# Three-axis rotary test table

**Who and why**
- An integrator fits it out for one customer's calibration room, to test gyroscopes, accelerometers and inertial units.
- It turns the unit about the vertical, tilts it, and spins it on its mounting face, at known angles and rates.

**Performance**
- Unit: 15 kg, up to 200 × 200 × 150 mm, its centre of mass up to 100 mm above the face and 25 mm off centre
- Vertical axis 100°/s and face 200°/s, both endless; tilt 100°/s, at least ±110°
- Full speed within 2 s
- Angles read within 5 arc seconds; vertical and tilt axes square within 10
- Holds any tilt for an 8 h shift, and without power, empty or loaded
- 20 circuits of 2 A to the unit in every position

**Size and site**
- Mounting face at most 1,250 mm above the floor, for loading by hand
- Moving parts within a 1,200 mm circle, inside a fence
- At most 450 kg without the control cabinet; the pier allows no more
- Pier: three M12 anchors at 120° on a 478 mm circle, level within 3 mm
- Customer's fixtures: M6 every 45°, at radii 54, 72, 90, 108 and 126 mm
- Cabinet on 220 V, 50 Hz
- Clean, dry room; IP20; EN 60204-1

**Business**
- 20 a year
- Factory cost under €70,000 without the cabinet; tooling under €30,000
- The maker machines, grinds, fabricates, paints and assembles in house, and buys castings, forgings, mouldings, heat treatment, plating and electronics from regular suppliers.

# The design

## The unit sits high, and that loads the tilt axis

I set the mounting face 200 mm above the tilt axis. The full unit then pulls with 15 × 9.81 × (0.20 + 0.10) = 44 N m when tilted to 90°. An empty table pulls the other way if it carries enough weight to balance that. The tilt motor must hold the worse case all shift, and a brake must hold it without power.

On the face's own axis, 25 mm of offset gives 15 × 9.81 × 0.025 = 3.7 N m.

## Three choices of layout

| Choice | Alternative | Why it loses |
|---|---|---|
| Face above the tilt axis, weights below | Unit where the axes cross | The drive below the face is 480 mm long. With the face 100 mm under the axis it comes within about 30 mm of the deck, and its balance weights stand beside the unit. |
| Two arms | One arm | About 130 kg hangs 355 mm from the arm's middle: 453 N m. Over 475 mm of the same arm, 453,000 × 475 / (70,000 × 3.59e7) is 18 arc seconds of lean before any squaring, against 10 allowed. Between two arms the box's weight is central. |
| Motors directly on the shafts | Gears | 5 arc seconds at 100 mm radius is 2.4 µm. The controller would hunt in any ordinary backlash. |

So a round base carries a U-shaped yoke. A box tilts between its arms, and a spindle in the box carries a 300 mm table.

The tilt axis is 930 mm up and the table's face 1,130 mm. The yoke's farthest corner is 506 mm out and 140 mm aside, a radius of 525 mm.

## Torque on each axis

| Axis | Needed | Motor, rated / peak |
|---|---|---|
| Azimuth | 300 kg × 0.35² = 37 kg m², both taken high; × 0.87 rad/s² = 32 N m | 60 / 150 N m |
| Pitch | 38 N m out of balance, plus 4 kg m² × 0.87 = 3.5 N m | 50 / 80 N m |
| Roll | 3.7 N m, plus 0.35 kg m² × 1.75 = 0.6 N m | 10 / 20 N m |

The 38 N m is an estimate for an empty table with all six trim discs on. Each disc weighs 1.64 kg and hangs about 263 mm below the axis, so it trims 1.64 × 9.81 × 0.263 = 4.2 N m. With the full unit, its centre at the highest, the axis is then about 6 N m top-heavy. For light units, discs come off. The brake holds 60 N m.

## Keeping the axes stiff and true

**Azimuth.** One crossed-roller bearing, 250 × 330 × 30, takes tipping and weight in 30 mm of height. A 3.5 mm shim under the yoke is lapped until the pitch axis is square; 10 arc seconds across its 190 mm is 9 µm. Two opposed read heads cancel the code ring's run-out.

**Pitch.** Each head has a matched pair of 7014 bearings in a ground cartridge. The left pair locates; the right floats 0.5 mm each way, so the box can jam only when it is 0.5 / (640 × 23e-6) = 34 °C warmer or colder than the yoke.

**Roll.** Two 7016 bearings sit 110 mm apart. At 90° of tilt, table and unit put 25 + 40 = 65 N m on the upper one, so the lower carries about 0.6 kN and the upper 0.9 kN.

**Arms.** They are hollow, 150 × 260 with 13 mm walls. Peak pitch torque turns the left arm's top by 80,000 × 475 / (70,000 × 8.73e7) = 6 µrad, or 1.3 arc seconds. A plate of equal weight would be 38 mm thick, about 29 times softer sideways, and leave no way for cables.

## Stopping a runaway tilt

The controller stops at 125°, a limit switch trips at 125.8°, and at 126.6° a steel dog on the box meets a rubber buffer on the yoke. I estimate 4.2 kN on the buffer at full speed, to be tested. The dog is 12 mm square and loaded 15 mm from its foot: 4,200 × 15 / 288 = 219 MPa, below the 305 MPa or so at which normalised C45 yields.

## Four patterns, and the rest from stock

The tooling money suits loose patterns for four sand castings, not permanent moulds at 20 sets a year. Apart from one circuit board, everything else we make comes from bar, tube, block, plate or sheet without tooling.

The 450 kg limit decides the yoke's metal. In iron, its arms and top deck alone would add about 67 kg to an estimated 402 kg: 469 kg, past the limit before heads, heels and ribs are counted. The base is iron, because weight is welcome low down.

| Pieces | Material | Process and what it asks |
|---|---|---|
| Base, azimuth housing | cast iron | sand cast; the base open below, the housing cored |
| Yoke, box | aluminium A356 | sand cast round cores; rounded cells, and in the yoke ribs that feed the bosses |
| Azimuth shaft, trunnions, spindle | 42CrMo4 | turned from tempered bar; journals ground |
| Cartridges, spacers, caps, clamp rings | steel C45 | turned from tube; bearing seats and spacer faces ground |
| Table | steel C45 | turned, drilled, faces ground |
| Drive housing, end cover, stator ring | aluminium 6061-T6 | turned |
| Rotor hub | aluminium 7075-T6 | turned, keyway broached |
| Head covers, service box | aluminium 6061-T6 | cut from plate or block |
| End plates, deck cover, hatch | aluminium 5052-H32 | laser cut flat |
| Trim discs | mild steel S235 | laser cut |
| Feet, lifting pads, stops, flags | steel C45 | milled |
| Levelling wedges | cast iron | milled from bar |

Motors, bearings, brake, encoders, slip rings, switches and connectors are bought.

## Getting wires across three joints

Five sockets of different sizes sit at the back of the base. Two serve the azimuth motor and its read heads; three feed a slip ring inside the azimuth shaft. Cables run under the yoke's deck and up both arms. Those for the box pass through the right trunnion's slip ring; the user's wires go on through the spindle's slip ring to two 12-pole sockets on the table: 24 circuits. The pitch axis could do with a loop of cable, but it shares the roll axis's slip ring and encoder types. Each slip ring also carries earth, so none has to cross a bearing.

## Building and servicing

1. Bolt the azimuth unit into the base and set the base on its feet.
2. Set the yoke on its shim and bolt it down through the opening in its deck.
3. Hold the finished box between the arms and pass the trunnions in from outside; their 120 mm flanges clear the heads' 140 mm bores.
4. Slide in the cartridges, ream and dowel them, then add bearings, motor, brake and encoder.
5. Fit trim discs, balance and calibrate.
6. On site, level by the wedges, then tighten pad screws and anchors.

The box's plugs are behind a rear hatch. The azimuth bearing is greased from the socket panel.

## Check against the brief

| Target | Verdict |
|---|---|
| 15 kg unit, 200 × 200 mm foot | Met; the foot clears the table's sockets by 12.8 mm |
| Speeds; full speed in 2 s | Torque suffices by the table above; to be tested |
| Endless axes; tilt ±110° | Met; ±125° |
| 5 arc second reading | To be tested; pitch and roll encoders are rated 2.5 |
| Square within 10 arc seconds | To be tested after lapping |
| Hold for a shift, and unpowered | Unpowered: met on estimate, 38 N m against the brake's 60. For a shift: not shown. At standstill one phase can run hotter than the rest, so the motor's rated 50 N m may not last 8 h. Its maker must give a stall torque; if that is under 38, the brake must take the long holds |
| 20 circuits of 2 A | Met; 24 |
| Face at most 1,250 mm | Met; 1,132 mm with the wedges fully up |
| 1,200 mm circle | Met; 1,050 mm |
| 450 kg | 402 kg estimated; to be weighed |
| Anchors; 3 mm of level | Met; holes on a 2 × 239 = 478 mm circle, and each foot moves 1.9 mm either way, 3.8 in all |
| Fixture holes | Met; M6 every 45° at 54, 72, 90, 108 and 126 mm |
| 220 V cabinet | Fits; the motors run from its 310 V link |
| IP20, EN 60204-1 | IP20: to be tested. Open, the six 30 mm holes in the box's top would let in the 12.5 mm ball that IP20 must keep out, so each has a push-in rubber cap. The 140 mm opening round the spindle has the 165 mm retainer under it, 60 − 56 = 4 mm below the roof. EN 60204-1: not met, as the stop button is drawn green, which the standard forbids. It must become red on yellow; the rest is to be tested |
| Cost and tooling | Not costed; suppliers' quotes and our own hours must be added up before release. Served by four loose patterns, stock material, and one type of encoder and slip ring for pitch and roll |

Trade-offs I accept:
- The operator must match the discs to the unit.
- A steel table keeps its threads, but needs about 20 N m more balance than an aluminium one.
- The roll axis has no squaring shim; it relies on the box's machining and on calibration.

Still open: Azimuth and roll have no brake, and stop on shorted windings when power fails. An off-centre unit on a tilted table then creeps round until it hangs lowest. I have to ask the buyer whether it may; if not, the spindle needs a brake.

design.py (build123d, millimetres) builds the pieces and their assembly, and ends with product, the parts list, where each made piece names the folder of its shop programs. Its other words: bodies: what moves as one, the first standing still; joins: how the copies of a body hold; joints: a tree, each at 0 in the pose drawn; loose: taken away before the rest moves; cables: drawn only; order: each copy with the way it comes from, and how far; show: about six seconds of the product at work; carries: the load of its use; yearly: how many are made in a year; spec: the ratings, loads, sizes and flows of such a product; drives: what moves each axis; tools: tool points with their payload; tolerances: datums, sizes and fits that matter, by piece. Part 1 of 4:

FILE: design.py
"""Inertial test turntable: a U-yoke on a round base, a tilting box and a spinning table, each on a direct drive."""

import functools
import math
from typing import NamedTuple

from build123d import *


# ---------------------------------------------------------------- standard parts
THREAD_PITCH = {3: 0.5, 4: 0.7, 5: 0.8, 6: 1, 8: 1.25, 10: 1.5, 12: 1.75, 16: 2}
TAP_DRILL = {3: 2.5, 4: 3.3, 5: 4.2, 6: 5, 8: 6.8, 10: 8.5, 12: 10.2, 16: 14}
CLEARANCE = {3: 3.4, 4: 4.5, 5: 5.5, 6: 6.6, 8: 9, 10: 11}
CAP_HEAD = {3: 5.5, 4: 7, 5: 8.5, 6: 10, 8: 13, 10: 16, 12: 18}  # ISO 4762
HEX_KEY = {3: 2.5, 4: 3, 5: 4, 6: 5, 8: 6, 10: 8, 12: 10}
HEX_HEAD = {5: (8, 3.5), 8: (13, 5.3)}  # ISO 4017: across flats, height
WASHER_6, WASHER_8 = (6.4, 12, 1.6), (8.4, 16, 1.6)  # ISO 7089
NUT_6, THIN_NUT_8 = (6, 10, 5.2), (8, 13, 4)  # ISO 4032, 4035: thread, across flats, height
COUNTERBORE = {4: 8, 5: 9.5}
SUNK_HEAD = 2.24  # ISO 10642, times the thread
DRILL_POINT = 0.3  # of a 118 degree drill, times its diameter
EDGE, CAST_FILLET, POCKET_FLOOR_R = 0.5, 5, 3  # lead-in chamfer, and the castings' inside corners
GROUND_PLAY, TURNED_PLAY, MILLED_PLAY, JOURNAL_GRIP = 0.01, 0.04, 0.1, 0.01  # pilots, and k5 under a bearing
DOWEL_GRIP = 0.02  # a dowel's hole is reamed this much under size where it is pressed, and over where it slides
DOWEL_POSITION = 0.02  # the zone that holds a jig-bored dowel's hole to its pilot
CLAMP_GAP = 0.3  # under each bearing's clamp, so that the screws squeeze the bearing's ring
PAIR_GAP = 0.6  # the same over a matched pair, whose rings ISO 492 allows to be narrow
RELIEF_DEPTH, RELIEF_W = 1.6, 4.15  # behind a locknut's thread


class Screws(NamedTuple):
    """A set of screws. Their heads bear at z = seat and look toward +z (way 1) or -z; they pass grip before they take thread."""

    size: int
    length: int
    spots: list
    seat: float
    grip: float
    way: int = 1
    standard: str = "ISO4762"
    sink: float = 0  # depth of the counterbore

    def places(self, origin=0):
        return [Pos(x, y, self.seat - origin) * Rot(0 if self.way > 0 else 180, 0, 0) for x, y in self.spots]


class Bearing(NamedTuple):
    bore: float
    outer: float
    width: float
    balls: int


class Locknut(NamedTuple):
    thread: float
    pitch: float
    outer: float
    width: float


class Key(NamedTuple):
    """DIN 6885 A, with the depths of its ways in shaft and hub."""

    width: float
    height: float
    length: float
    in_shaft: float
    in_hub: float


def polar(radius, angle):
    return radius * math.cos(math.radians(angle)), radius * math.sin(math.radians(angle))


def ring_of(count, diameter, start=0):
    return [polar(diameter / 2, start + 360 * k / count) for k in range(count)]


def corners(x, y):
    return [(x, y), (-x, y), (-x, -y), (x, -y)]


# ---------------------------------------------------------------- feet and base (heights above the floor)
FOOT_ANGLES = (180, 300, 60)
FOOT_REACH, FOOT_L, FOOT_W, FOOT_H, FOOT_HOLE_D = 400, 145, 55, 40, 12
FOOT_SCREW, FOOT_SCREW_L = 12, 80
TONGUE_L, TONGUE_H, ANCHOR_HOLE_D = 32, 10, 14  # the foot's inner end, for the foundation's M12 anchor
CHAMBER_L, CHAMBER_W, CHAMBER_R, CHAMBER_FLOOR, CHAMBER_X = 92.2, 37, 6.5, 6, -88
WEDGE_L, WEDGE_H, WEDGE_X, WEDGE_ANGLE, WEDGE_PLAY = 44, 26.5, -94, 6, 0.2  # 18 of travel each way levels by 1.9
WEDGE_W = CHAMBER_W - 2 * CHAMBER_R  # it runs between the chamber's round corners, right up to the end wall
PAD_H, PAD_PIN_D, PAD_PIN_H, PAD_PIN_CONE, PAD_PIN_PLAY = 22, 18, 7, 3, 0.5  # cone and chamfer catch a base that is set down 4 aside
PAD_PIN_RADIUS = 338
PAD_SCREWS = Screws(8, 10, [(way * 23 - CHAMBER_X, 29) for way in (1, -1)], 10, 0, standard="ISO4026")  # they lock the pad in the foot after levelling
LEVEL_KEY_L = 65

BASE_D, BASE_BOTTOM, BASE_TOP = 720, 42, 160
BASE_WALL, BASE_RIB, BASE_RIBS = 15, 12, 6
BASE_HUB_D, BASE_HUB_BORE, BASE_SEAT_BOTTOM = 428, 400, 132
CLAMP_SPOTS, CLAMP_HOLE_D, CLAMP_DIMPLE = ring_of(6, 560, 30), 6.6, (24, 6)  # they hold the casting on the gantry
POCKET_W, POCKET_H, POCKET_DEPTH, POCKET_FLOOR, POCKET_R = 60, 60, 45, 55, 5
PIN_SEAT_D, PIN_SEAT_DEPTH, PIN_SEAT_CHAMFER = PAD_PIN_D + PAD_PIN_PLAY, PAD_PIN_H + 0.5, 1
HOLD_DOWN_SEAT = POCKET_FLOOR + WASHER_8[2]
HOLD_DOWNS = Screws(8, 16, [polar(PAD_PIN_RADIUS, angle) for angle in FOOT_ANGLES], HOLD_DOWN_SEAT, HOLD_DOWN_SEAT - BASE_BOTTOM - PAD_PIN_H, standard="ISO4017")
LIFT_ANGLES, LIFT_THREAD = (45, 135, 225, 315), 16
EYE_Z, EYE_SEAT_D, EYE_SEAT_DEPTH, EYE_SHANK = 115, 38, 1, 27
LIFT_BOSS_W, LIFT_BOSS_DEPTH = 40, 48
PANEL_W, PANEL_H, PANEL_T, PANEL_Y, PANEL_Z = 260, 78, 3, 325, 97
PANEL_WINDOW = (226, 56)
SOCKET_NECKS = {"Azimuth power": 20, "Gimbal power": 30, "Control": 24, "User": 27, "Read head": 16}  # five shells, so that no plug fits another's socket
SOCKET_PITCH, SOCKET_NECK_L, SOCKET_BACK_L, SOCKET_NUT_T = 48, 14, 40, 4
SOCKET_X = {name: SOCKET_PITCH * k for k, name in enumerate(SOCKET_NECKS, -2)}
PANEL_SCREWS = Screws(5, 10, corners(122, 31), PANEL_T, PANEL_T)
EARTH_STUD = Screws(6, 32, [(121, 0)], 20, 20, standard="ROD")  # in the casting, for the fixed earth wire of the installation
NIPPLE_SPOT, NIPPLE_THREAD, NIPPLE_L = (-75, 18), 8, 16
HUB_NOTCH_W, HUB_NOTCH_TOP = 170, 95
BOTTOM_COVER_T, COVER_SEAM, FOOT_ROOM = 2, 0.5, 2.5
BOTTOM_SCREWS = Screws(5, 12, ring_of(6, 414), BASE_BOTTOM - BOTTOM_COVER_T, BOTTOM_COVER_T, -1, "ISO4017")  # a spanner reaches them under the standing base
TERMINAL_RIBS, TERMINAL_COVER_D, TERMINAL_LAP = (60, 120), 710, 8  # the cell behind the panel lies between these ribs
TERMINAL_SCREWS = BOTTOM_SCREWS._replace(spots=[polar(235, angle) for angle in TERMINAL_RIBS] + [(-60, 335), (60, 335)])
FLAG_FLAT_Y, FLAG_FLAT_H, AZ_FLAG_Z, AZ_FLAG_L = 359.5, 16, 153, 62

# ---------------------------------------------------------------- azimuth unit (heights above the floor)
AZ_BEARING, AZ_BEARING_Z = Bearing(250, 330, 30, 0), 170  # sealed crossed-roller RB25030UU
AZ_BEARING_TOP = AZ_BEARING_Z + AZ_BEARING.width
AZ_INNER_LAND, AZ_OUTER_LAND, AZ_CLAMP_T = 268, 312, 10
AZ_HOUSING_TOP = AZ_BEARING_TOP - CLAMP_GAP
AZ_HOUSING_D, AZ_PILOT_D, AZ_PILOT_Z, AZ_FLANGE_D, AZ_FLANGE_TOP = 330, 364, 145, 420, 176
AZ_FLOOR_Z, AZ_FLOOR_TOP, AZ_FLOOR_BORE = 85, 97, 156
DRIP_RING_D, DRIP_RING_AT, DRIP_RING_TOP = 162, 91, 112
GREASE_RADIUS, GREASE_ANGLE, GREASE_Z = 173.5, 75, AZ_BEARING_Z + AZ_BEARING.width / 2  # up through the housing, and in to the bearing's oil groove
GREASE_THREAD, GREASE_THREAD_L, GREASE_FITTING_L, GREASE_TUBE_D = 6, 6, 15, 4
GREASE_WAY_L = GREASE_Z - AZ_PILOT_Z + 2
GREASE_PLUG = Screws(5, 5, [(0, 0)], 0, 0, standard="ISO4026")
AZ_STATOR = (300, 230, 55)  # outside, bore, height
AZ_ROTOR_Z, AZ_ROTOR_TOP, AZ_ROTOR_BORE, AZ_ROTOR_WEB, AZ_ROTOR_SHOULDER = 102, 147, 160, 12, 200
AZ_SHAFT_END, AZ_SHAFT_TOP, AZ_SHAFT_NECK = 70, 211.5, 146
AZ_SHAFT_BORE, AZ_SHAFT_BORE_TOP, AZ_SPIGOT_D, AZ_SPIGOT_TOP = 104, 185, 80, 221
CODE_RING = (200, 120, 10)
READ_HEAD, READ_HEAD_RADIUS, READ_HEAD_ANGLES = (17, 36, 16), 109.5, (60, 240)  # the mean of two opposed heads is free of the ring's run-out
AZ_LEAD_SPOT, AZ_LEAD_HOLE_D = (-66, 122), 12
STANDOFF_L, STAY_T, STAY_W, AZ_STAY_REACH = 22, 1, 10, 120
STAY_CLEAR, STAY_GAP, STAY_NOTCH_W, STAY_RIM = 1, 0.3, 6, 9  # a stay stands clear round the boss and over the hub
AZ_STAY_Z = AZ_FLOOR_Z - STANDOFF_L
AZ_SLIP_D, AZ_SLIP_FLANGE, AZ_SLIP_HUB_D, AZ_SLIP_BOSS_D = 56, (78, 4), 52, 36
AZ_HOUSING_SCREWS = Screws(10, 30, ring_of(12, 396, 15), AZ_FLANGE_TOP, AZ_FLANGE_TOP - BASE_TOP)
AZ_OUTER_SCREWS = Screws(6, 20, ring_of(12, 347), AZ_BEARING_TOP + AZ_CLAMP_T, AZ_CLAMP_T + CLAMP_GAP)
AZ_INNER_SCREWS = Screws(6, 20, ring_of(12, 226), AZ_BEARING_Z - AZ_CLAMP_T, AZ_CLAMP_T + CLAMP_GAP, -1)
AZ_STATOR_SCREWS = Screws(6, 20, ring_of(12, 284, 15), AZ_FLOOR_Z, AZ_FLOOR_TOP - AZ_FLOOR_Z, -1)
AZ_ROTOR_SCREWS = Screws(6, 25, ring_of(8, 180), AZ_ROTOR_TOP - AZ_ROTOR_WEB, AZ_ROTOR_WEB, -1)
CODE_RING_SCREWS = Screws(4, 16, ring_of(6, 133), AZ_SHAFT_END, CODE_RING[2], -1)
READ_HEAD_SCREWS = Screws(3, 20, [(0, -12), (0, 12)], -READ_HEAD[2], READ_HEAD[2], -1)
AZ_SLIP_SCREWS = Screws(4, 12, ring_of(4, 68, 45), AZ_SPIGOT_TOP + AZ_SLIP_FLANGE[1], AZ_SLIP_FLANGE[1])
AZ_STANDOFFS = Screws(4, 6, ring_of(2, 2 * AZ_STAY_REACH), AZ_FLOOR_Z, 0, -1)
AZ_STAY_SCREWS = Screws(4, 8, AZ_STANDOFFS.spots, AZ_STAY_Z - STAY_T, STAY_T, -1)
AZ_HUB_SCREWS = Screws(3, 6, [(0, -22)], AZ_STAY_Z + STAY_GAP, 0, -1)  # its head rides in the stay's notch

# ---------------------------------------------------------------- yoke (heights above the floor)
DISC_BOTTOM, DECK_Z, BLEND_R, ROOT_R = 162, 315, 10, 60
ARM_IN, ARM_OUT, ARM_DEPTH, HEEL_TOP = 280, 430, 260, 305
PITCH_Z, HEAD_W, HEAD_TOP_CUT, HEAD_LOW_CUT = 930, 280, 75, 10
YOKE_WALL, YOKE_RIB, YOKE_RIB_Z, YOKE_RIB_CLEAR_D, HEAD_END_WALL, CORE_R = 13, 12, 224, 460, 20, 8
FEEDER_RIB = 28  # leads the risers' metal to hub and bosses
YOKE_HUB_D, YOKE_HUB_FACE_D, WELL_D, WELL_FLOOR, WELL_SEAT_D, WELL_SEAT_DEPTH = 160, 190, 132, 242, 128, 2
YOKE_SHIM_T, YOKE_SHIM_BORE = 3.5, AZ_SPIGOT_D + 1  # lapped on assembly until the pitch axis stands square to the azimuth axis
YOKE_HUB_Z = AZ_SHAFT_TOP + YOKE_SHIM_T
WELL_WINDOW, WELL_WINDOW_Z = (70, 44), 275
YOKE_LIFT_Z, YOKE_LIFT_SEAT_D = 225, 30
YOKE_BOSS_BOTTOM = YOKE_LIFT_Z - LIFT_BOSS_W / 2  # the lifting bosses are cored out below their threads
YOKE_SCREWS = Screws(10, 40, ring_of(12, 108), WELL_FLOOR - WELL_SEAT_DEPTH, WELL_FLOOR - WELL_SEAT_DEPTH - AZ_SHAFT_TOP)
YOKE_DOWEL, YOKE_DOWEL_SPOT, YOKE_DOWEL_IN = (8, 24), (0, 80), 11
DECK_COVER_D, DECK_COVER_T = 152, 3
DECK_SCREWS = Screws(3, 10, ring_of(4, 140), DECK_Z + DECK_COVER_T, DECK_COVER_T, standard="ISO10642")
NAME_PLATE, NAME_PLATE_X, NAME_PLATE_Z = (60, 36, 1), 352, 635
NAME_SCREWS = Screws(3, 6, corners(26, 14), NAME_PLATE[2], NAME_PLATE[2], standard="ISO7380")
SERVICE_BOX, SERVICE_Z, SERVICE_R = (110, 70, 28), 378, 5
SERVICE_POCKET, SERVICE_WINDOW = (86, 62, 24), (62, 28)
SERVICE_SCREWS = Screws(4, 30, corners(49, 27), 23, 23, sink=5)
SERVICE_SOCKETS, SERVICE_SOCKET_D, SERVICE_SOCKET_OUT = [(-34, 6), (34, 6), (-34, -17), (34, -17)], 14, 10
LAMPS, LAMP_D = [(-32, 24), (0, 24), (32, 24)], 5
BOARD, BOARD_R, BOARD_LIFT, BOARD_HOLE_D = (82, 58, 1.6), 3, 12, 3.2
BOARD_STANDOFFS = Screws(3, 6, corners(20, 24), 0, 0)
BOARD_SCREWS = Screws(3, 6, BOARD_STANDOFFS.spots, BOARD_LIFT + BOARD[2], BOARD[2])
BOARD_PLUGS = {name: 9 * (k - 2.5) for k, name in enumerate(("limits", "azimuth home", "box", "brake", "encoder", "feed"))}
SWITCH_THREAD, SWITCH_PITCH, PITCH_SWITCH_L, AZ_SWITCH_L = 12, 1, 50, 61
AZ_BLOCK, AZ_BLOCK_X, AZ_BLOCK_Z = (36, 53, 24), 385, 207.5
AZ_SWITCH_X, AZ_SWITCH_GRIP, AZ_WINDOW, AZ_WINDOW_Y = 4, 20, (11, 22, 9), 9
AZ_BLOCK_SCREWS = Screws(4, 30, [(-11.5, 5), (-11.5, 19)], AZ_BLOCK[2], AZ_BLOCK[2])
AZ_SWITCH_RADIUS = round(math.hypot(AZ_BLOCK_X + AZ_SWITCH_X, (ARM_DEPTH + AZ_BLOCK[2]) / 2))
AZ_SWITCH_LEAD_Z, SMALL_LEAD_HOLE_D = 282, 7
SWITCH_GAP = 2  # half of the switches' range, set by their threads and nuts

# ---------------------------------------------------------------- pitch axis (stations outward from the middle)
BOX_L, BOX_W, BOX_TOP, BOX_BOTTOM, BOX_CUT, BOX_LEDGE = 470, 330, 75, 135, 30, 12
BOX_SIDE = BOX_L / 2
TRUNNION_FLANGE_D, TRUNNION_FLANGE_T, TRUNNION_NECK_D = 120, 15, 77
TRUNNION_PIN_HOLE = (5, 8, 28)  # for a pin spanner: diameter, depth, distance from the box
TRUNNION_SPIGOT_D, TRUNNION_SPIGOT_L, TRUNNION_BORE = 60, 6, 32
TRUNNION_SCREWS = Screws(8, 30, ring_of(8, 98, 22.5), BOX_SIDE + TRUNNION_FLANGE_T, TRUNNION_FLANGE_T, standard="ISO10642")
TRUNNION_DOWEL, TRUNNION_DOWEL_SPOT = (6, 24), (49, 0)
PITCH_BEARING, PITCH_SPACER, PITCH_BEARING_AT = Bearing(70, 110, 20, 20), 20, 290  # 7014
PITCH_BEARING_END = PITCH_BEARING_AT + 2 * PITCH_BEARING.width + PITCH_SPACER
PITCH_INNER_LAND, PITCH_OUTER_LAND, FLOAT = 80, 100, 0.5  # the right pair floats by FLOAT each way
NUT_80, NUT_70, NUT_60, NUT_55 = Locknut(80, 2, 105, 15), Locknut(70, 2, 92, 12), Locknut(60, 1.5, 76, 10), Locknut(55, 2, 75, 11)
PITCH_THREAD_END, TRUNNION_STEP_D = 366, 66
PRELOAD_NUT, PRELOAD_JACKS = Locknut(70, 2, 96, 15), ring_of(8, 84)  # run up by hand; a straight key then tightens its jack screws
NOSE_D, NOSE_AT = 140, ARM_IN - 1
NOSE_RELIEF, NOSE_LEAD_IN, CARTRIDGE_SEAT_AT = 0.4, 2, 295  # the cartridge is a close fit in the head from here to its flange
HEAD_BOSS_D, HEAD_BOSS_AT, HEAD_OPENING_D = 188, 345, 238
CARTRIDGE_FLANGE_D, CARTRIDGE_END, CARTRIDGE_LIP_AT, LABYRINTH = 184, 357, 287, 1
PITCH_CAP_D, PITCH_CAP_END = 138, 365
CARTRIDGE_SCREWS = Screws(8, 25, ring_of(8, 163, 22.5), CARTRIDGE_END, CARTRIDGE_END - HEAD_BOSS_AT)
CARTRIDGE_DOWEL, CARTRIDGE_DOWEL_SPOTS = (6, 24), ring_of(2, 163)  # reamed through cartridge and head together
PITCH_CAP_SCREWS = Screws(5, 16, ring_of(6, 124), PITCH_CAP_END, PITCH_CAP_END - CARTRIDGE_END)
PITCH_STATOR, PITCH_STATOR_END = (230, 170, 70), 440
PITCH_ROTOR_BORE, PITCH_ROTOR_L, PITCH_ROTOR_END = 130, 50, 430
PITCH_LEAD_RADIUS = 106.5  # the stator's lead leaves its inner end face, inside its outline, and goes into the head before it
HUB_AT, HUB_END, HUB_FLANGE_D = 390, 438, 158
PITCH_KEY, PITCH_KEY_AT = Key(16, 10, 80, 6, 4.3), 434
STATOR_RING_D, STATOR_RING_AT, STATOR_RING_END, STATOR_RING_BORE = 264, 425, 452, 162
BRAKE_D, BRAKE_AT, BRAKE_END, BRAKE_LEAD_SPOT = 190, 450, 480, (0, -126)
LEFT_TRUNNION_END = BRAKE_END + NUT_55.width + 2
PITCH_ROTOR_SCREWS = Screws(6, 20, ring_of(8, 144, 22.5), HUB_END, HUB_END - PITCH_ROTOR_END)
PITCH_STATOR_SCREWS = Screws(5, 20, ring_of(8, 212, 22.5), STATOR_RING_END, STATOR_RING_END - PITCH_STATOR_END)
STATOR_RING_SCREWS = Screws(5, 30, ring_of(8, 252, 11.25), STATOR_RING_END, STATOR_RING_END - ARM_OUT)
BRAKE_SCREWS = Screws(6, 40, ring_of(4, 176, 45), BRAKE_END, BRAKE_END - BRAKE_AT)
LIMIT_RADIUS, LIMIT_ANGLE, LIMIT_THREAD, LIMIT_L, LIMIT_GAP = 125, 135, 8, 60, 1  # two limit switches in the stator ring, either side of the bottom
LIMIT_SPOTS = [polar(LIMIT_RADIUS, 90 + way * LIMIT_ANGLE) for way in (1, -1)]
LIMIT_CAM_W, LIMIT_CAM_T, LIMIT_CAM_REACH, LIMIT_CAM_TAIL = 40, 2, 130, 28  # its edges trip them at 125.8 degrees
LIMIT_CAM_SCREWS = Screws(4, 10, ring_of(2, 43, 90), LEFT_TRUNNION_END + LIMIT_CAM_T, LIMIT_CAM_T, standard="ISO7380")
PITCH_ENCODER_AT, ENCODER_CAP_D, ENCODER_CAP_STEP = 373, 178, 366  # the encoder's seat is faced to suit the trunnion's shoulder
ENCODER_CAP_SCREWS = Screws(5, 25, PITCH_CAP_SCREWS.spots, PITCH_ENCODER_AT, PITCH_ENCODER_AT - CARTRIDGE_END, standard="ISO10642")
LEFT_COVER_T, RIGHT_COVER_T, END_PLATE_T, END_CAP_D, END_CAP_T = 72, 22, 4, 95, 3
COVER_BORE, END_PLATE_HOLE_D = 266, 70
COVER_SPOTS = corners(60, 130) + corners(130, 60)
LEFT_COVER_SCREWS = Screws(5, 50, COVER_SPOTS, ARM_OUT + 40, 40, sink=LEFT_COVER_T - 40)
RIGHT_COVER_SCREWS = Screws(5, 25, COVER_SPOTS, ARM_OUT + 15, 15, sink=RIGHT_COVER_T - 15)
END_PLATE_SCREWS = Screws(4, 12, [(76, 118), (-76, 118), (-120, -120), (120, -120)], END_PLATE_T, END_PLATE_T, standard="ISO10642")
END_CAP_SCREWS = Screws(3, 8, ring_of(4, 84, 45), END_PLATE_T + END_CAP_T, END_CAP_T, standard="ISO10642")
STOP_BUTTON, STOP_BUTTON_X, STOP_BUTTON_THREAD = (20, 20, 32), -90, 8
STOP_RADIUS, STOP_L, HOME_FLAG_L, HOME_FLAG_RADIUS = 128, 34, 30, 195  # the dog's tip passes well clear of the stops' feet, which stand on a cast face
STOP_ANGLE = 44
BAR_W, BAR_FOOT_W, BAR_FOOT_T, BAR_ROOT_R = 12, 40, 8, 3
BAR_SCREWS = Screws(5, 16, ring_of(2, 28), 3, 3, sink=BAR_FOOT_T - 3)
BUFFER_T, BUFFER_L, BUFFER_AT = (8, 10), 20, 12  # 90 Shore A: a run at full speed and load, 6 J, squeezes one by 3.6 with 4.2 kN
PITCH_RANGE = 125  # the controller's; the dog meets a buffer 1.6 further on
BRACKET_W, BRACKET_POST, BRACKET_DROP, BRACKET_T, BRACKET_TOE, BRACKET_HEEL = 24, 27, 83, 12, 37, 58
PITCH_SWITCH_OUT = 21
BRACKET_SCREWS = Screws(5, 20, [(38, 0), (50, 0)], -BRACKET_T, BRACKET_T, -1)

# ---------------------------------------------------------------- encoder and slip ring of pitch and roll (from the encoder's seat)
ENCODER_D, ENCODER_FLANGE_T, ENCODER_BODY_D, ENCODER_L, ENCODER_RECESS = 170, 8, 140, 35, 2
SHAFT_TAIL = ENCODER_L + NUT_60.width + 2
SLIP_D, SLIP_L, SLIP_FLANGE, SLIP_HUB_D, SLIP_BOSS_D, SLIP_BOSS_L, SLIP_PLAY = 36, 80, (58, 3), 34, 16, 14, 0.2
STAY_AT, STAY_REACH = ENCODER_L + STANDOFF_L, 46
ENCODER_SCREWS = Screws(5, 14, ring_of(4, 156, 45), ENCODER_FLANGE_T, ENCODER_FLANGE_T)
SLIP_SCREWS = Screws(3, 8, ring_of(3, 48, 30), SHAFT_TAIL + SLIP_FLANGE[1], SLIP_FLANGE[1])
STANDOFFS = Screws(4, 6, ring_of(2, 2 * STAY_REACH), ENCODER_L, 0)
STAY_SCREWS = Screws(4, 8, STANDOFFS.spots, STAY_AT + STAY_T, STAY_T)
HUB_SCREWS = Screws(3, 6, [(0, -13)], STAY_AT - STAY_GAP, 0)  # its head rides in the stay's notch

# ---------------------------------------------------------------- box and roll axis (stations downward from the pitch axis)
BOX_OPENING_D, BOX_HOLE_D, BOX_HOLES = 140, 30, [polar(145, a) for a in (0, 45, 135, 180, 225, 315)]
BOX_WALL, BOX_ROOF, BOX_FLOOR, BOX_PAD, BOX_PAD_W, BOX_RIB_Y = 10, 15, 12, 20, 150, 69
BOX_BOSS_D, BOX_BOSS_AT, BOX_RECESS_D, BOX_SEAT_AT = 230, 90, 194, 110
STUD_OUT = 15
BOX_STUDS = Screws(4, 25, [(105 * k, y) for k in range(-2, 3) for y in (-155, 155)], BOX_TOP + STUD_OUT, STUD_OUT, standard="ISO4026")
BOX_PLATE, BOX_PLATE_Z = (60, 45, 2), -101
BOX_PLATE_SCREWS = Screws(3, 6, corners(25.5, 18), BOX_PLATE[2], BOX_PLATE[2], standard="ISO7380")
GLAND_SPOT, GLAND_THREAD = (-190, 45), 12
HATCH, HATCH_X, HATCH_WINDOW, HATCH_R = (148, 130, 3), 128, (120, 110), 12  # in the rear wall, over the box's plugs
HATCH_SCREWS = Screws(4, 10, corners(67, 45), HATCH[2], HATCH[2], standard="ISO7380")
PLUG_BODIES = {"home": 11, "encoder": 14, "motor": 18, "user": 16}  # four shells, so that none fits another
PLUG_L, PLUG_RING_L, PLUG_Y = 60, 16, 65
PLUG_X = {name: 90 + 26 * k for k, name in enumerate(PLUG_BODIES)}
TABLE_D, TABLE_T, TABLE_FACE, SPINDLE_D = 300, 30, -200, 82
TABLE_UNDER = TABLE_FACE + TABLE_T
TABLE_HOLES = [polar(54 + 18 * k, 45 * row) for row in range(8) for k in range(5)]
TABLE_THREADS = Screws(6, 10, TABLE_HOLES, TABLE_FACE, 0, -1)
TABLE_SOCKET_RADIUS, TABLE_SOCKET_ANGLES, TABLE_SOCKET_THREAD = 134, (67.5, 247.5), 16
TABLE_WAY_D = 13  # a drill reaches ten diameters
TABLE_SCREWS = Screws(5, 25, ring_of(8, 70), TABLE_UNDER - 16, 16, -1, sink=TABLE_T - 16)
SPINDLE_SPIGOT_D, SPINDLE_SPIGOT_L, SPINDLE_BORE, TABLE_WELL_D, TABLE_WELL = 50, 5, 30, 46, 17
TABLE_WAY_L = (TABLE_D - TABLE_WELL_D) / 2 + 1.5
TABLE_DOWEL, TABLE_DOWEL_SPOT = (5, 16), polar(34, 157.5)
ROLL_BEARING, ROLL_SPACER, ROLL_BEARING_AT = Bearing(80, 125, 22, 20), 88, -40  # 7016
ROLL_BEARING_END = ROLL_BEARING_AT + 2 * ROLL_BEARING.width + ROLL_SPACER
ROLL_INNER_LAND, ROLL_OUTER_LAND, SPINDLE_COLLAR_T = 90, 114, 7
RETAINER_FACE, RETAINER_COLLAR_D, RETAINER_COLLAR_AT = -56, 94, -65
ROLL_CARTRIDGE_D, ROLL_CARTRIDGE_AT, ROLL_FLANGE_D, ROLL_CARTRIDGE_END, ROLL_NUT_ROOM = 166, -44, 192, 122, 140  # its flange is faced to suit the bearings, until the spindle's shoulder meets the encoder's seat
RETAINER_SCREWS = Screws(5, 20, ring_of(6, 152), RETAINER_FACE, ROLL_CARTRIDGE_AT - RETAINER_FACE, -1, "ISO10642")
ROLL_CARTRIDGE_SCREWS = Screws(6, 25, ring_of(8, 180), ROLL_CARTRIDGE_END, ROLL_CARTRIDGE_END - BOX_SEAT_AT)
ROLL_THREAD_END, SPINDLE_STEP_D, ROLL_ROTOR_AT, ROLL_ROTOR_END = 110, 76, 142, 172
ROLL_KEY = Key(10, 8, 25, 5, 3.3)  # a light section, which is stocked as short as the rotor's hub
ROLL_STATOR, ROLL_STATOR_END, ROLL_ENCODER_AT = (186, 124, 40), 177, 185
HOUSING_D, HOUSING_END, END_COVER_END = 245, 235, 245
HOUSING_SPIGOT_L, HOUSING_WEB_BORE, HOUSING_ROOM_D = 4, 104, 222
HOUSING_ROOM_AT = ROLL_ENCODER_AT + ENCODER_RECESS
HOUSING_SCREWS = Screws(6, 65, ring_of(8, 208), HOUSING_ROOM_AT, HOUSING_ROOM_AT - BOX_BOTTOM)
ROLL_STATOR_SCREWS = Screws(5, 16, ring_of(8, 156, 22.5), ROLL_ENCODER_AT, ROLL_ENCODER_AT - ROLL_STATOR_END, standard="ISO10642")
END_COVER_SCREWS = Screws(4, 20, ring_of(8, 233, 22.5), END_COVER_END, END_COVER_END - HOUSING_END, standard="ISO10642")
ROLL_LEAD_SPOT, ROLL_LEAD_HOLE_D = polar(89, 22.5), 9
ROLL_WAY_RADIUS, ROLL_WAY_ANGLES, ROLL_WAY_D = 105, (-22.5, 67.5), 11
HAT_D, HAT_WALL = 120, 5
WEIGHT_T, WEIGHTS, POST_D, POST_L = 6, 6, 35, 27  # a disc trims 4.2 N m: all six balance the full payload; under a light one they go on the table, whose holes they match
WEIGHTS_END = END_COVER_END + WEIGHTS * WEIGHT_T
WEIGHT_SPOTS = ring_of(8, 180)
WEIGHT_STUD, WEIGHT_STUD_L = 10, 65  # screwed home from inside the end cover; threaded to the head, so that the posts clamp any number of discs

# ---------------------------------------------------------------- earth, bushes and ties
LUG_D, LUG_T, LUG_REACH, LUG_BARREL_D, EARTH_WIRE_D = 8, 0.8, 12, 4, 3
EARTH_SCREWS = Screws(4, 8, [(0, 0)], LUG_T, LUG_T)
BUSH_LIP, BUSH_SQUEEZE, BUSH_L, MOTOR_LEAD_D, SWITCH_LEAD_D = 1.5, 0.3, 11, 8, 4
TRUNNION_LANES = {"user": (-6, 6, 6), "motor": (6, 6, 6), "encoder": (-6, -6, 6), "home": (6, -6, SWITCH_LEAD_D)}  # y, z, diameter
TIE_BASE, TIE_LOOP_D, TIE_STRAP, TIE_HEIGHT = (25, 25, 6), 20, (1.3, 4.8), 17
DECK_TIE_X, ARM_TIE_Z = 170, 680

# ---------------------------------------------------------------- frames
UP = (Align.CENTER, Align.CENTER, Align.MIN)
DOWN = (Align.CENTER, Align.CENTER, Align.MAX)
CROSSING = Pos(0, 0, PITCH_Z)
TO_RIGHT = Plane.YZ.location  # z outward, y up
TO_LEFT = Rot(0, 0, 180) * TO_RIGHT
TO_FRONT = Plane.XZ.location
TO_REAR = Rot(0, 0, 180) * TO_FRONT
OVER = Rot(180, 0, 0)
LEFT, RIGHT, ROLL = CROSSING * TO_LEFT, CROSSING * TO_RIGHT, CROSSING * OVER


def station(z):
    return Pos(0, 0, z)


def radial(angle, radius, height):
    """A frame on an upright round wall: z outward, y up."""
    return Rot(0, 0, angle) * Pos(radius, 0, height) * TO_RIGHT


FEET = [Rot(0, 0, angle) * Pos(FOOT_REACH, 0, 0) for angle in FOOT_ANGLES]
PAD_SIDE = Pos(0, (CHAMBER_W - WEDGE_PLAY) / 2, 0) * TO_REAR  # in the foot
PANEL_SEAT = Pos(0, PANEL_Y, PANEL_Z) * TO_REAR
GREASE_INLET = Pos(*polar(GREASE_RADIUS, GREASE_ANGLE), AZ_PILOT_Z) * OVER
GREASE_CROSS = radial(GREASE_ANGLE, AZ_PILOT_D / 2, GREASE_Z)
AZ_FLAG_SEAT = Pos(0, FLAG_FLAT_Y, AZ_FLAG_Z) * TO_REAR
READ_HEAD_SEATS = [Rot(0, 0, angle) * Pos(READ_HEAD_RADIUS, 0, AZ_FLOOR_Z) for angle in READ_HEAD_ANGLES]
NAME_SEAT = Pos(NAME_PLATE_X, -ARM_DEPTH / 2, NAME_PLATE_Z) * TO_FRONT
AZ_BLOCK_SEAT = Pos(AZ_BLOCK_X, -ARM_DEPTH / 2, AZ_BLOCK_Z) * TO_FRONT
SERVICE_SEAT = Pos(-ARM_OUT, 0, SERVICE_Z) * TO_LEFT
STOP_SEATS = [CROSSING * Rot(angle, 0, 0) * Pos(ARM_IN, 0, STOP_RADIUS) * TO_LEFT for angle in (STOP_ANGLE, -STOP_ANGLE)]
HOME_FLAG_SEAT = Pos(-ARM_IN, 0, PITCH_Z - HOME_FLAG_RADIUS) * TO_RIGHT
DOG_SEAT = Pos(BOX_SIDE, 0, -STOP_RADIUS) * TO_RIGHT  # these four in the box
HATCH_SEAT = Pos(HATCH_X, BOX_W / 2, 0) * TO_REAR
BRACKET_SEAT = Pos(-BOX_SIDE, 0, -BOX_BOTTOM)
BOX_PLATE_SEAT = Pos(0, -BOX_W / 2, BOX_PLATE_Z) * TO_FRONT
AZ_SWITCH_LEAD_SEAT = Pos(AZ_BLOCK_X + AZ_SWITCH_X, -ARM_DEPTH / 2, AZ_SWITCH_LEAD_Z) * TO_FRONT
BASE_EARTHS = [Rot(0, 0, angle) * Pos(122, 0, AZ_FLOOR_Z) * OVER for angle in (90, 100)]  # one for each power socket; each lug points along x
YOKE_EARTH = RIGHT * Rot(0, 0, 300) * Pos((HEAD_OPENING_D + COVER_BORE) / 4, 0, ARM_OUT) * Rot(0, 0, 180)
BOX_EARTHS = [Rot(0, 0, angle) * Pos(103, 0, HOUSING_ROOM_AT) * Rot(0, 0, 90) for angle in (22.5, 112.5)]  # on the roll axis: in from the motor plug, on to the roll slip ring
TABLE_EARTH = Rot(0, 0, -22.5) * Pos(14, 0, TABLE_T - TABLE_WELL) * Rot(0, 0, 170)  # in the table's well


# ---------------------------------------------------------------- features
def stepped(start, outside, inside=(), edge=EDGE, origin=None):
    """Half section for a revolve about Z, from station start, which is its origin unless another is given. outside, inside: (diameter, up to station). Outer corners have a lead-in where there is room."""

    def stairs(steps):
        begins = [start] + [end for _, end in steps[:-1]]
        return [(d / 2, z - (start if origin is None else origin)) for (d, end), begin in zip(steps, begins) for z in (begin, end)]

    points = stairs(outside) + stairs(inside or [(0, outside[-1][1])])[::-1]
    outline = []
    for before, here, after in zip(points[-1:] + points[:-1], points, points[1:] + points[:1]):
        a, p, b = Vector(before), Vector(here), Vector(after)
        size = min(edge, 0.45 * (p - a).length, 0.45 * (b - p).length)
        if here[0] > 0 and size > 0.2 and (p - a).cross(b - p).Z > 0:
            outline += [p + (a - p).normalized() * size, p + (b - p).normalized() * size]
        else:
            outline.append(p)
    return Plane.XZ * Face(Wire.make_polygon(outline))


def hole_form(*outline):
    """What a drill, tap or countersink takes out: (diameter, z) from the mouth down."""
    points = [(0, 0, outline[0][1])] + [(d / 2, 0, z) for d, z in outline]
    if outline[-1][0]:
        points.append((0, 0, outline[-1][1]))
    return Solid.revolve(Face(Wire.make_polygon(points)), 360, Axis.Z)


def through_hole(d, depth):
    add(hole_form((d, 0), (d, -depth)), mode=Mode.SUBTRACT)


def blind_hole(d, depth):
    add(hole_form((d, 0), (d, -depth), (0, -depth - DRILL_POINT * d)), mode=Mode.SUBTRACT)


def dowel_hole(d, depth):
    """Reamed to depth, in a pilot hole that goes further."""
    pilot = round(d) - 0.2
    add(hole_form((d, 0), (d, -depth), (pilot, -depth), (pilot, -depth - 0.5), (0, -depth - 0.5 - DRILL_POINT * pilot)), mode=Mode.SUBTRACT)


def tapped_hole(size, engaged, mouth=0):
    """Tapped two pitches past the screw's tip, and drilled two more."""
    pilot, thread = TAP_DRILL[size], mouth - engaged - 2 * THREAD_PITCH[size]
    floor = thread - 2 * THREAD_PITCH[size]
    add(hole_form((size, mouth), (size, thread), (pilot, thread), (pilot, floor), (0, floor - DRILL_POINT * pilot)), mode=Mode.SUBTRACT)


def tapped_holes(screws, origin=0, through=0):
    """The threads for a set of screws: blind, or through a wall of that thickness."""
    with Locations(*[place * station(-screws.grip) for place in screws.places(origin)]):
        if through:
            through_hole(screws.size, through)
        else:
            tapped_hole(screws.size, screws.length - screws.grip)


def clearance_holes(screws, origin=0):
    """The plain, counterbored or countersunk holes that a set of screws passes."""
    d, head = CLEARANCE[screws.size], SUNK_HEAD * screws.size
    if screws.standard == "ISO10642":
        mouth = [(head, 0), (d, (d - head) / 2)]
    elif screws.sink:
        mouth = [(COUNTERBORE[screws.size], screws.sink), (COUNTERBORE[screws.size], 0), (d, 0)]
    else:
        mouth = [(d, 0)]
    with Locations(*screws.places(origin)):
        add(hole_form(*mouth, (d, -screws.grip)), mode=Mode.SUBTRACT)


def rounded(points):
    """A face from corners (x, y) or (x, y, radius)."""
    face = Face(Wire.make_polygon([point[:2] for point in points]))
    for x, y, radius in (point for point in points if len(point) > 2):
        face = face.fillet_2d(radius, [face.vertices().sort_by_distance((x, y, 0))[0]])
    return face


def slab(width, height, radius=0):
    return [(x, y, radius) if radius else (x, y) for x, y in corners(width / 2, height / 2)]


def key_seat(key, shaft_d, middle):
    """A closed keyway on the +x side of a shaft."""
    extrude(Plane.YZ.offset(shaft_d / 2 - key.in_shaft) * Pos(0, middle) * key_outline(key), key.height, dir=(1, 0, 0), mode=Mode.SUBTRACT)


def keyway(key, bore, length):
    """The open keyway on the +x side of a hub."""
    Box(bore / 2 + key.in_hub, key.width, length, align=(Align.MIN, Align.CENTER, Align.MIN), mode=Mode.SUBTRACT)


def key_outline(key):
    with BuildSketch() as outline:
        SlotOverall(key.length, key.width, rotation=90)
    return outline.sketch


def nut_seat(nut, seat_d, face, end):
    """Steps of a shaft: a seat that ends just short of the locknut's face, the relief, and the thread up to end."""
    return [(seat_d, face - 1), (nut.thread - 2 * RELIEF_DEPTH, face - 1 + RELIEF_W), (nut.thread, end)]


def encoder_tail(seat):
    """Steps of a shaft from the encoder's seat to its end."""
    return nut_seat(NUT_60, NUT_60.thread - TURNED_PLAY, seat + ENCODER_L, seat + SHAFT_TAIL)


# ---------------------------------------------------------------- feet and base
def make_foot():
    """The origin is on the floor, under the outer end."""
    with BuildPart() as foot:
        Box(FOOT_L, FOOT_W, FOOT_H, align=(Align.MAX, Align.CENTER, Align.MIN))
        with Locations((-FOOT_L - TONGUE_L / 2, 0, TONGUE_H)):
            Box(TONGUE_L, FOOT_W, TONGUE_H, align=DOWN)
            through_hole(ANCHOR_HOLE_D, TONGUE_H)
        with BuildSketch(Plane.XY.offset(CHAMBER_FLOOR)):
            with Locations((CHAMBER_X, 0)):
                RectangleRounded(CHAMBER_L, CHAMBER_W, CHAMBER_R)
        extrude(amount=FOOT_H, mode=Mode.SUBTRACT)
        with Locations(station(FOOT_H / 2) * TO_RIGHT):
            through_hole(FOOT_HOLE_D, -CHAMBER_X)
        with Locations(PAD_SIDE):
            tapped_holes(PAD_SCREWS, through=PAD_SCREWS.length)
    return foot.part


def make_wedge():
    with BuildPart() as wedge:
        Box(WEDGE_L, WEDGE_W, FOOT_H, align=UP)
        split(bisect_by=Plane(station(WEDGE_H) * Rot(0, -WEDGE_ANGLE, 0)), keep=Keep.BOTTOM)
        with Locations(Pos(WEDGE_L / 2, 0, FOOT_H / 2 - CHAMBER_FLOOR) * TO_RIGHT):
            through_hole(FOOT_SCREW, WEDGE_L)
    return wedge.part


PAD_OUTLINE = slab(CHAMBER_L - WEDGE_PLAY, CHAMBER_W - WEDGE_PLAY, CHAMBER_R + 0.5)
PAD_PIN_X, PAD_SLOT_W = PAD_PIN_RADIUS - FOOT_REACH - CHAMBER_X, WEDGE_W + 2 * WEDGE_PLAY
PAD_SLOPE = Pos(WEDGE_X - CHAMBER_X, 0, CHAMBER_FLOOR + WEDGE_H - BASE_BOTTOM) * Rot(0, -WEDGE_ANGLE, 0)


def make_lifting_pad():
    """It straddles the wedge that lifts it; the base is bolted down on its pin. The origin is the middle of its top."""
    with BuildPart() as pad:
        extrude(rounded(PAD_OUTLINE), PAD_H, dir=(0, 0, -1))
        with Locations(PAD_SLOPE):
            Box(FOOT_L, PAD_SLOT_W, PAD_H, align=DOWN, mode=Mode.SUBTRACT)
        with Locations((PAD_PIN_X, 0, PAD_PIN_H)):
            add(hole_form((PAD_PIN_D - 2 * PAD_PIN_CONE, 0), (PAD_PIN_D, -PAD_PIN_CONE), (PAD_PIN_D, -PAD_PIN_H)))
            through_hole(HOLD_DOWNS.size, PAD_H)
    return pad.part


def make_levelling_key():
    with BuildPart() as key:
        with BuildSketch():
            RegularPolygon(HEX_KEY[FOOT_SCREW] / 2, 6, major_radius=False)
        extrude(amount=LEVEL_KEY_L)
    return key.part


@functools.cache
def base_room():
    """The open underside of the base, between its hub, ribs and bosses."""
    radius, roof = BASE_D / 2, BASE_TOP - BASE_WALL
    with BuildPart() as room:
        with BuildSketch(Plane.XY.offset(BASE_BOTTOM)):
            Circle(radius - BASE_WALL)
            Circle(BASE_HUB_D / 2, mode=Mode.SUBTRACT)
            with PolarLocations(radius / 2, BASE_RIBS):
                Rectangle(radius, BASE_RIB, mode=Mode.SUBTRACT)
            with PolarLocations(radius, len(FOOT_ANGLES), FOOT_ANGLES[0]):
                RectangleRounded(2 * (POCKET_DEPTH + BASE_WALL), POCKET_W + 2 * BASE_WALL, BASE_WALL, mode=Mode.SUBTRACT)
            with Locations((0, radius)):
                Rectangle(radius - BASE_WALL, 2 * (radius - PANEL_Y + BASE_WALL), mode=Mode.SUBTRACT)
            round_off(CAST_FILLET + 1)
        extrude(amount=roof - BASE_BOTTOM)
        fillet(room.edges().group_by(Axis.Z)[-1], CAST_FILLET)
        with Locations(*[radial(angle, radius, EYE_Z) for angle in LIFT_ANGLES]):
            with Locations((0, LIFT_BOSS_W / 2)):
                extrude_here(slab(LIFT_BOSS_W, 2 * LIFT_BOSS_W, LIFT_BOSS_W / 2 - 1), -LIFT_BOSS_DEPTH, Mode.SUBTRACT)
        with Locations(station(BASE_BOTTOM)):
            Cylinder(BASE_HUB_BORE / 2, BASE_SEAT_BOTTOM - BASE_BOTTOM, align=UP)
        fillet(room.edges().filter_by_position(Axis.Z, BASE_SEAT_BOTTOM, BASE_SEAT_BOTTOM).sort_by(SortBy.LENGTH)[-1], CAST_FILLET)
        with Locations(Pos(0, BASE_HUB_D / 2 + BASE_WALL, (BASE_BOTTOM + HUB_NOTCH_TOP) / 2) * TO_REAR):
            extrude_here(slab(HUB_NOTCH_W, HUB_NOTCH_TOP - BASE_BOTTOM), -4 * BASE_WALL)
    return room.part


def extrude_here(outline, amount, mode=Mode.ADD):
    """A pad or pocket of that outline at each of the current locations."""
    add(Solid.extrude(rounded(outline), (0, 0, amount)), mode=mode)


def round_off(radius):
    """Rounds the corners of the current sketch, as a cored cell wants."""
    offset(amount=-radius)
    offset(amount=radius)


def cored_pocket(outline, depth):
    """A pocket that rises from its floor, whose edges are rounded."""
    pocket = Solid.extrude(rounded(outline), (0, 0, depth))
    return pocket.fillet(POCKET_FLOOR_R, pocket.edges().group_by(Axis.Z)[0])


def base_pockets(beyond, mode=Mode.SUBTRACT):
    """The cored pockets over the feet and the seat of the socket panel, carried on past the wall."""
    with Locations(*[radial(angle, BASE_D / 2 - POCKET_DEPTH, POCKET_FLOOR + POCKET_H / 2) for angle in FOOT_ANGLES]):
        add(cored_pocket(slab(POCKET_W, POCKET_H, POCKET_R), POCKET_DEPTH + beyond), mode=mode)
    with Locations(PANEL_SEAT):
        add(cored_pocket(slab(PANEL_W + 7, PANEL_H + 7, POCKET_R), BASE_D / 2 - PANEL_Y + beyond), mode=mode)
        extrude_here(slab(*PANEL_WINDOW, POCKET_R), -BASE_WALL, mode)


def clamp_dimple(above):
    d, depth = CLAMP_DIMPLE
    return hole_form((d + depth + above, above), (d, -depth))


def make_base():
    with BuildPart() as base:
        with Locations(station(BASE_BOTTOM)):
            Cylinder(BASE_D / 2, BASE_TOP - BASE_BOTTOM, align=UP)
            Cylinder(AZ_PILOT_D / 2, BASE_TOP, align=UP, mode=Mode.SUBTRACT)
        add(base_room(), mode=Mode.SUBTRACT)
        base_pockets(1)
        with Locations(*[(x, y, BASE_TOP) for x, y in CLAMP_SPOTS]):
            add(clamp_dimple(0), mode=Mode.SUBTRACT)
            through_hole(CLAMP_HOLE_D, BASE_WALL)
        with Locations((0, FLAG_FLAT_Y, BASE_TOP)):
            Box(PANEL_W, BASE_WALL, FLAG_FLAT_H, align=(Align.CENTER, Align.MIN, Align.MAX), mode=Mode.SUBTRACT)
        with Locations(*[Pos(x, y, BASE_BOTTOM) * OVER for x, y in HOLD_DOWNS.spots]):
            add(hole_form((PIN_SEAT_D + 2 * PIN_SEAT_CHAMFER, 0), (PIN_SEAT_D, -PIN_SEAT_CHAMFER), (PIN_SEAT_D, -PIN_SEAT_DEPTH)), mode=Mode.SUBTRACT)
        clearance_holes(HOLD_DOWNS)
        with Locations(*[radial(angle, BASE_D / 2 - EYE_SEAT_DEPTH, EYE_Z) for angle in LIFT_ANGLES]):
            Cylinder(EYE_SEAT_D / 2, BASE_WALL, align=UP, mode=Mode.SUBTRACT)
            tapped_hole(LIFT_THREAD, EYE_SHANK)
        tapped_holes(AZ_HOUSING_SCREWS)
        tapped_holes(BOTTOM_SCREWS)
        tapped_holes(TERMINAL_SCREWS)
        with Locations(PANEL_SEAT):
            tapped_holes(PANEL_SCREWS)
            tapped_holes(EARTH_STUD, through=BASE_WALL)
        with Locations(AZ_FLAG_SEAT):
            tapped_holes(BAR_SCREWS)
    return base.part


def make_bottom_cover():
    """One of two halves, each of which slides out between the feet."""
    with BuildPart() as cover:
        Cylinder(BASE_HUB_D / 2, BOTTOM_COVER_T, align=UP)
        split(bisect_by=Plane.YZ.offset(COVER_SEAM / 2))
        clearance_holes(BOTTOM_SCREWS, BOTTOM_SCREWS.seat)
    return cover.part

def make_terminal_cover():
    """Shuts the cell behind the socket panel from below, and passes the foot beside it."""
    notch, side = FOOT_REACH - FOOT_L - FOOT_ROOM, FOOT_W / 2 + FOOT_ROOM
    by_foot = [(BASE_HUB_D / 4, -TERMINAL_LAP), (notch, -TERMINAL_LAP), (notch, side), (BASE_D, side)]
    by_rib = [(BASE_D, TERMINAL_LAP), (BASE_HUB_D / 4, TERMINAL_LAP)]
    outline = [Vector(point).rotate(Axis.Z, angle) for edge, angle in zip((by_foot, by_rib), TERMINAL_RIBS) for point in edge]
    with BuildPart() as cover:
        with BuildSketch():
            Polygon(*[(p.X, p.Y) for p in outline], align=None)
            Circle(TERMINAL_COVER_D / 2, mode=Mode.INTERSECT)
            Circle(BASE_HUB_D / 2 + COVER_SEAM, mode=Mode.SUBTRACT)
        extrude(amount=BOTTOM_COVER_T)
        clearance_holes(TERMINAL_SCREWS, TERMINAL_SCREWS.seat)
    return cover.part


def make_socket_panel():
    with BuildPart() as panel:
        extrude_here(slab(PANEL_W, PANEL_H, POCKET_R), PANEL_T)
        for name, neck in SOCKET_NECKS.items():
            with Locations((-SOCKET_X[name], 0, PANEL_T)):
                through_hole(neck + 0.5, PANEL_T)
        with Locations((*NIPPLE_SPOT, PANEL_T)):
            through_hole(NIPPLE_THREAD + 0.5, PANEL_T)
        clearance_holes(EARTH_STUD)
        clearance_holes(PANEL_SCREWS)
    return panel.part


def bar_outline(length):
    """The T of a stop or flag, seen along y."""
    foot, bar = BAR_FOOT_W / 2, BAR_W / 2
    return [(-foot, 0), (foot, 0), (foot, BAR_FOOT_T), (bar, BAR_FOOT_T, BAR_ROOT_R), (bar, length), (-bar, length), (-bar, BAR_FOOT_T, BAR_ROOT_R), (-foot, BAR_FOOT_T)]


def tee_bar(length):
    """A square bar that stands on a foot with two screws."""
    extrude(Plane.XZ * rounded(bar_outline(length)), BAR_W / 2, both=True)
    clearance_holes(BAR_SCREWS)


AZ_TARGET, AZ_TARGET_AT = (8, 32), AZ_SWITCH_RADIUS - FLAG_FLAT_Y  # the pin that the home switch sees


def make_azimuth_flag():
    with BuildPart() as flag:
        tee_bar(AZ_FLAG_L)
        with Locations(Pos(0, BAR_W / 2, AZ_TARGET_AT) * TO_REAR):
            through_hole(AZ_TARGET[0] - DOWEL_GRIP, BAR_W)
    return flag.part


# ---------------------------------------------------------------- azimuth unit
def make_azimuth_housing():
    origin = AZ_FLOOR_Z
    with BuildPart() as housing:
        outside = [(AZ_HOUSING_D, AZ_PILOT_Z), (AZ_PILOT_D - MILLED_PLAY, BASE_TOP), (AZ_FLANGE_D, AZ_FLANGE_TOP), (AZ_PILOT_D, AZ_HOUSING_TOP)]
        inside = [(AZ_FLOOR_BORE, AZ_FLOOR_TOP), (AZ_STATOR[0] + TURNED_PLAY, AZ_FLOOR_TOP + AZ_STATOR[2]), (AZ_OUTER_LAND, AZ_BEARING_Z), (AZ_BEARING.outer, AZ_HOUSING_TOP)]
        revolve(stepped(origin, outside, inside, 1), Axis.Z)
        floor = AZ_FLOOR_TOP - AZ_FLOOR_Z
        clearance_holes(AZ_HOUSING_SCREWS, origin)
        clearance_holes(AZ_STATOR_SCREWS, origin)
        tapped_holes(AZ_OUTER_SCREWS, origin)
        tapped_holes(AZ_STANDOFFS, origin, through=floor)
        with Locations(*READ_HEAD_SEATS):
            tapped_holes(READ_HEAD_SCREWS, origin)
        with Locations((*AZ_LEAD_SPOT, floor)):
            through_hole(AZ_LEAD_HOLE_D, floor)
        with Locations(*[station(-origin) * seat for seat in BASE_EARTHS]):
            tapped_holes(EARTH_SCREWS, through=floor)
        with Locations(station(-origin) * GREASE_INLET):
            blind_hole(TAP_DRILL[GREASE_THREAD], GREASE_WAY_L)
            tapped_hole(GREASE_THREAD, GREASE_THREAD_L)
        with Locations(station(-origin) * GREASE_CROSS):
            through_hole(TAP_DRILL[GREASE_PLUG.size], (AZ_PILOT_D - AZ_BEARING.outer) / 2 + 1)
            tapped_holes(GREASE_PLUG)
    return housing.part


def make_drip_ring():
    """A dam round the shaft's neck: what drips from the bearing stays on the housing's floor, off the code ring."""
    with BuildPart() as ring:
        revolve(stepped(DRIP_RING_AT, [(AZ_FLOOR_BORE - MILLED_PLAY, AZ_FLOOR_TOP), (DRIP_RING_D, DRIP_RING_TOP)], [(AZ_SHAFT_NECK + 2 * LABYRINTH, DRIP_RING_TOP)]), Axis.Z)
    return ring.part


def make_azimuth_shaft():
    origin = AZ_SHAFT_END
    with BuildPart() as shaft:
        outside = [(CODE_RING[1] - GROUND_PLAY, origin + CODE_RING[2]), (AZ_SHAFT_NECK, AZ_ROTOR_TOP - AZ_ROTOR_WEB), (AZ_ROTOR_BORE - TURNED_PLAY, AZ_ROTOR_TOP),
                   (AZ_ROTOR_SHOULDER - MILLED_PLAY, AZ_BEARING_Z + CLAMP_GAP), (AZ_BEARING.bore + JOURNAL_GRIP, AZ_BEARING_TOP), (AZ_INNER_LAND, AZ_SHAFT_TOP), (AZ_SPIGOT_D - TURNED_PLAY, AZ_SPIGOT_TOP)]
        revolve(stepped(origin, outside, [(AZ_SHAFT_BORE, AZ_SHAFT_BORE_TOP), (AZ_SLIP_D + SLIP_PLAY, AZ_SPIGOT_TOP)], 1), Axis.Z)
        for screws in (YOKE_SCREWS, AZ_SLIP_SCREWS, AZ_INNER_SCREWS, AZ_ROTOR_SCREWS, CODE_RING_SCREWS):
            tapped_holes(screws, origin)
        with Locations((*YOKE_DOWEL_SPOT, AZ_SHAFT_TOP - origin)):
            dowel_hole(YOKE_DOWEL[0] - DOWEL_GRIP, YOKE_DOWEL_IN)
    return shaft.part


def make_yoke_shim():
    with BuildPart() as shim:
        Cylinder(YOKE_HUB_FACE_D / 2, YOKE_SHIM_T, align=UP)
        Cylinder(YOKE_SHIM_BORE / 2, YOKE_SHIM_T, align=UP, mode=Mode.SUBTRACT)
        clearance_holes(YOKE_SCREWS, AZ_SHAFT_TOP)
        with Locations((*YOKE_DOWEL_SPOT, YOKE_SHIM_T)):
            through_hole(YOKE_DOWEL[0] + 0.5, YOKE_SHIM_T)
    return shim.part


def make_outer_clamp_ring():
    with BuildPart() as ring:
        revolve(stepped(0, [(AZ_PILOT_D, AZ_CLAMP_T)], [(AZ_OUTER_LAND, AZ_CLAMP_T)]), Axis.Z)
        clearance_holes(AZ_OUTER_SCREWS, AZ_BEARING_TOP)
    return ring.part


def make_inner_clamp_ring():
    with BuildPart() as ring:
        revolve(stepped(0, [(AZ_INNER_LAND, AZ_CLAMP_T)], [(AZ_ROTOR_SHOULDER, AZ_CLAMP_T)]), Axis.Z)
        clearance_holes(AZ_INNER_SCREWS, AZ_INNER_SCREWS.seat)
    return ring.part


def stay(reach, boss_d, hub_screw):
    """A strap that keeps a slip ring's hub from turning by one screw head in a notch, and leaves it free to run out. It is open at one side, for the leads."""
    head_at, gap = -hub_screw.spots[0][1], boss_d + 2 * STAY_CLEAR
    with BuildSketch() as outline:
        SlotCenterToCenter(2 * reach, STAY_W)
        Circle(head_at + STAY_RIM)
        with Locations((0, reach / 2)):
            SlotCenterToCenter(reach, gap, rotation=90, mode=Mode.SUBTRACT)
        SlotCenterToCenter(2 * (head_at + STAY_CLEAR), STAY_NOTCH_W, rotation=90, mode=Mode.SUBTRACT)
    return outline.sketch


def make_azimuth_stay():
    with BuildPart() as strap:
        extrude(stay(AZ_STAY_REACH, AZ_SLIP_BOSS_D, AZ_HUB_SCREWS), STAY_T)
        clearance_holes(AZ_STAY_SCREWS, AZ_STAY_SCREWS.seat)
    return strap.part


# ---------------------------------------------------------------- yoke
def head_outline(inset=0):
    """The heads' section about the pitch axis, y up."""
    half = HEAD_W / 2 - inset
    top, low = (cut - inset * (2 - math.sqrt(2)) for cut in (HEAD_TOP_CUT, HEAD_LOW_CUT))
    return [(low - half, -half), (half - low, -half), (half, low - half), (half, half - top), (half - top, half), (top - half, half), (-half, half - top), (-half, low - half)]


@functools.cache
def yoke_skin():
    radius, neck = BASE_D / 2, PITCH_Z - HEAD_W / 2
    with BuildPart() as skin:
        with Locations(station(DISC_BOTTOM)):
            Cylinder(radius, DECK_Z - DISC_BOTTOM, align=UP)
        fillet(skin.edges().sort_by(Axis.Z)[-1], BLEND_R)
        with BuildSketch(Plane.XZ):
            Polygon((-radius, DISC_BOTTOM), (radius, DISC_BOTTOM), (ARM_OUT, HEEL_TOP), (ARM_OUT, neck), (-ARM_OUT, neck), (-ARM_OUT, HEEL_TOP), align=None)
        extrude(amount=ARM_DEPTH / 2, both=True)
        beside_disc = skin.edges().filter_by_position(Axis.Z, DISC_BOTTOM + 1, DECK_Z + 1).filter_by_position(Axis.X, BLEND_R - radius, radius - BLEND_R)
        fillet(beside_disc.filter_by(lambda edge: abs(abs(edge.center().Y) - ARM_DEPTH / 2) < 0.01), BLEND_R)
        extrude(RIGHT * rounded(head_outline()), ARM_OUT, both=True)
        with BuildSketch(Plane.XZ):
            with Locations((0, DECK_Z)):
                RectangleRounded(2 * ARM_IN, PITCH_Z, ROOT_R, align=(Align.CENTER, Align.MIN))
        extrude(amount=HEAD_W, both=True, mode=Mode.SUBTRACT)
    return skin.part
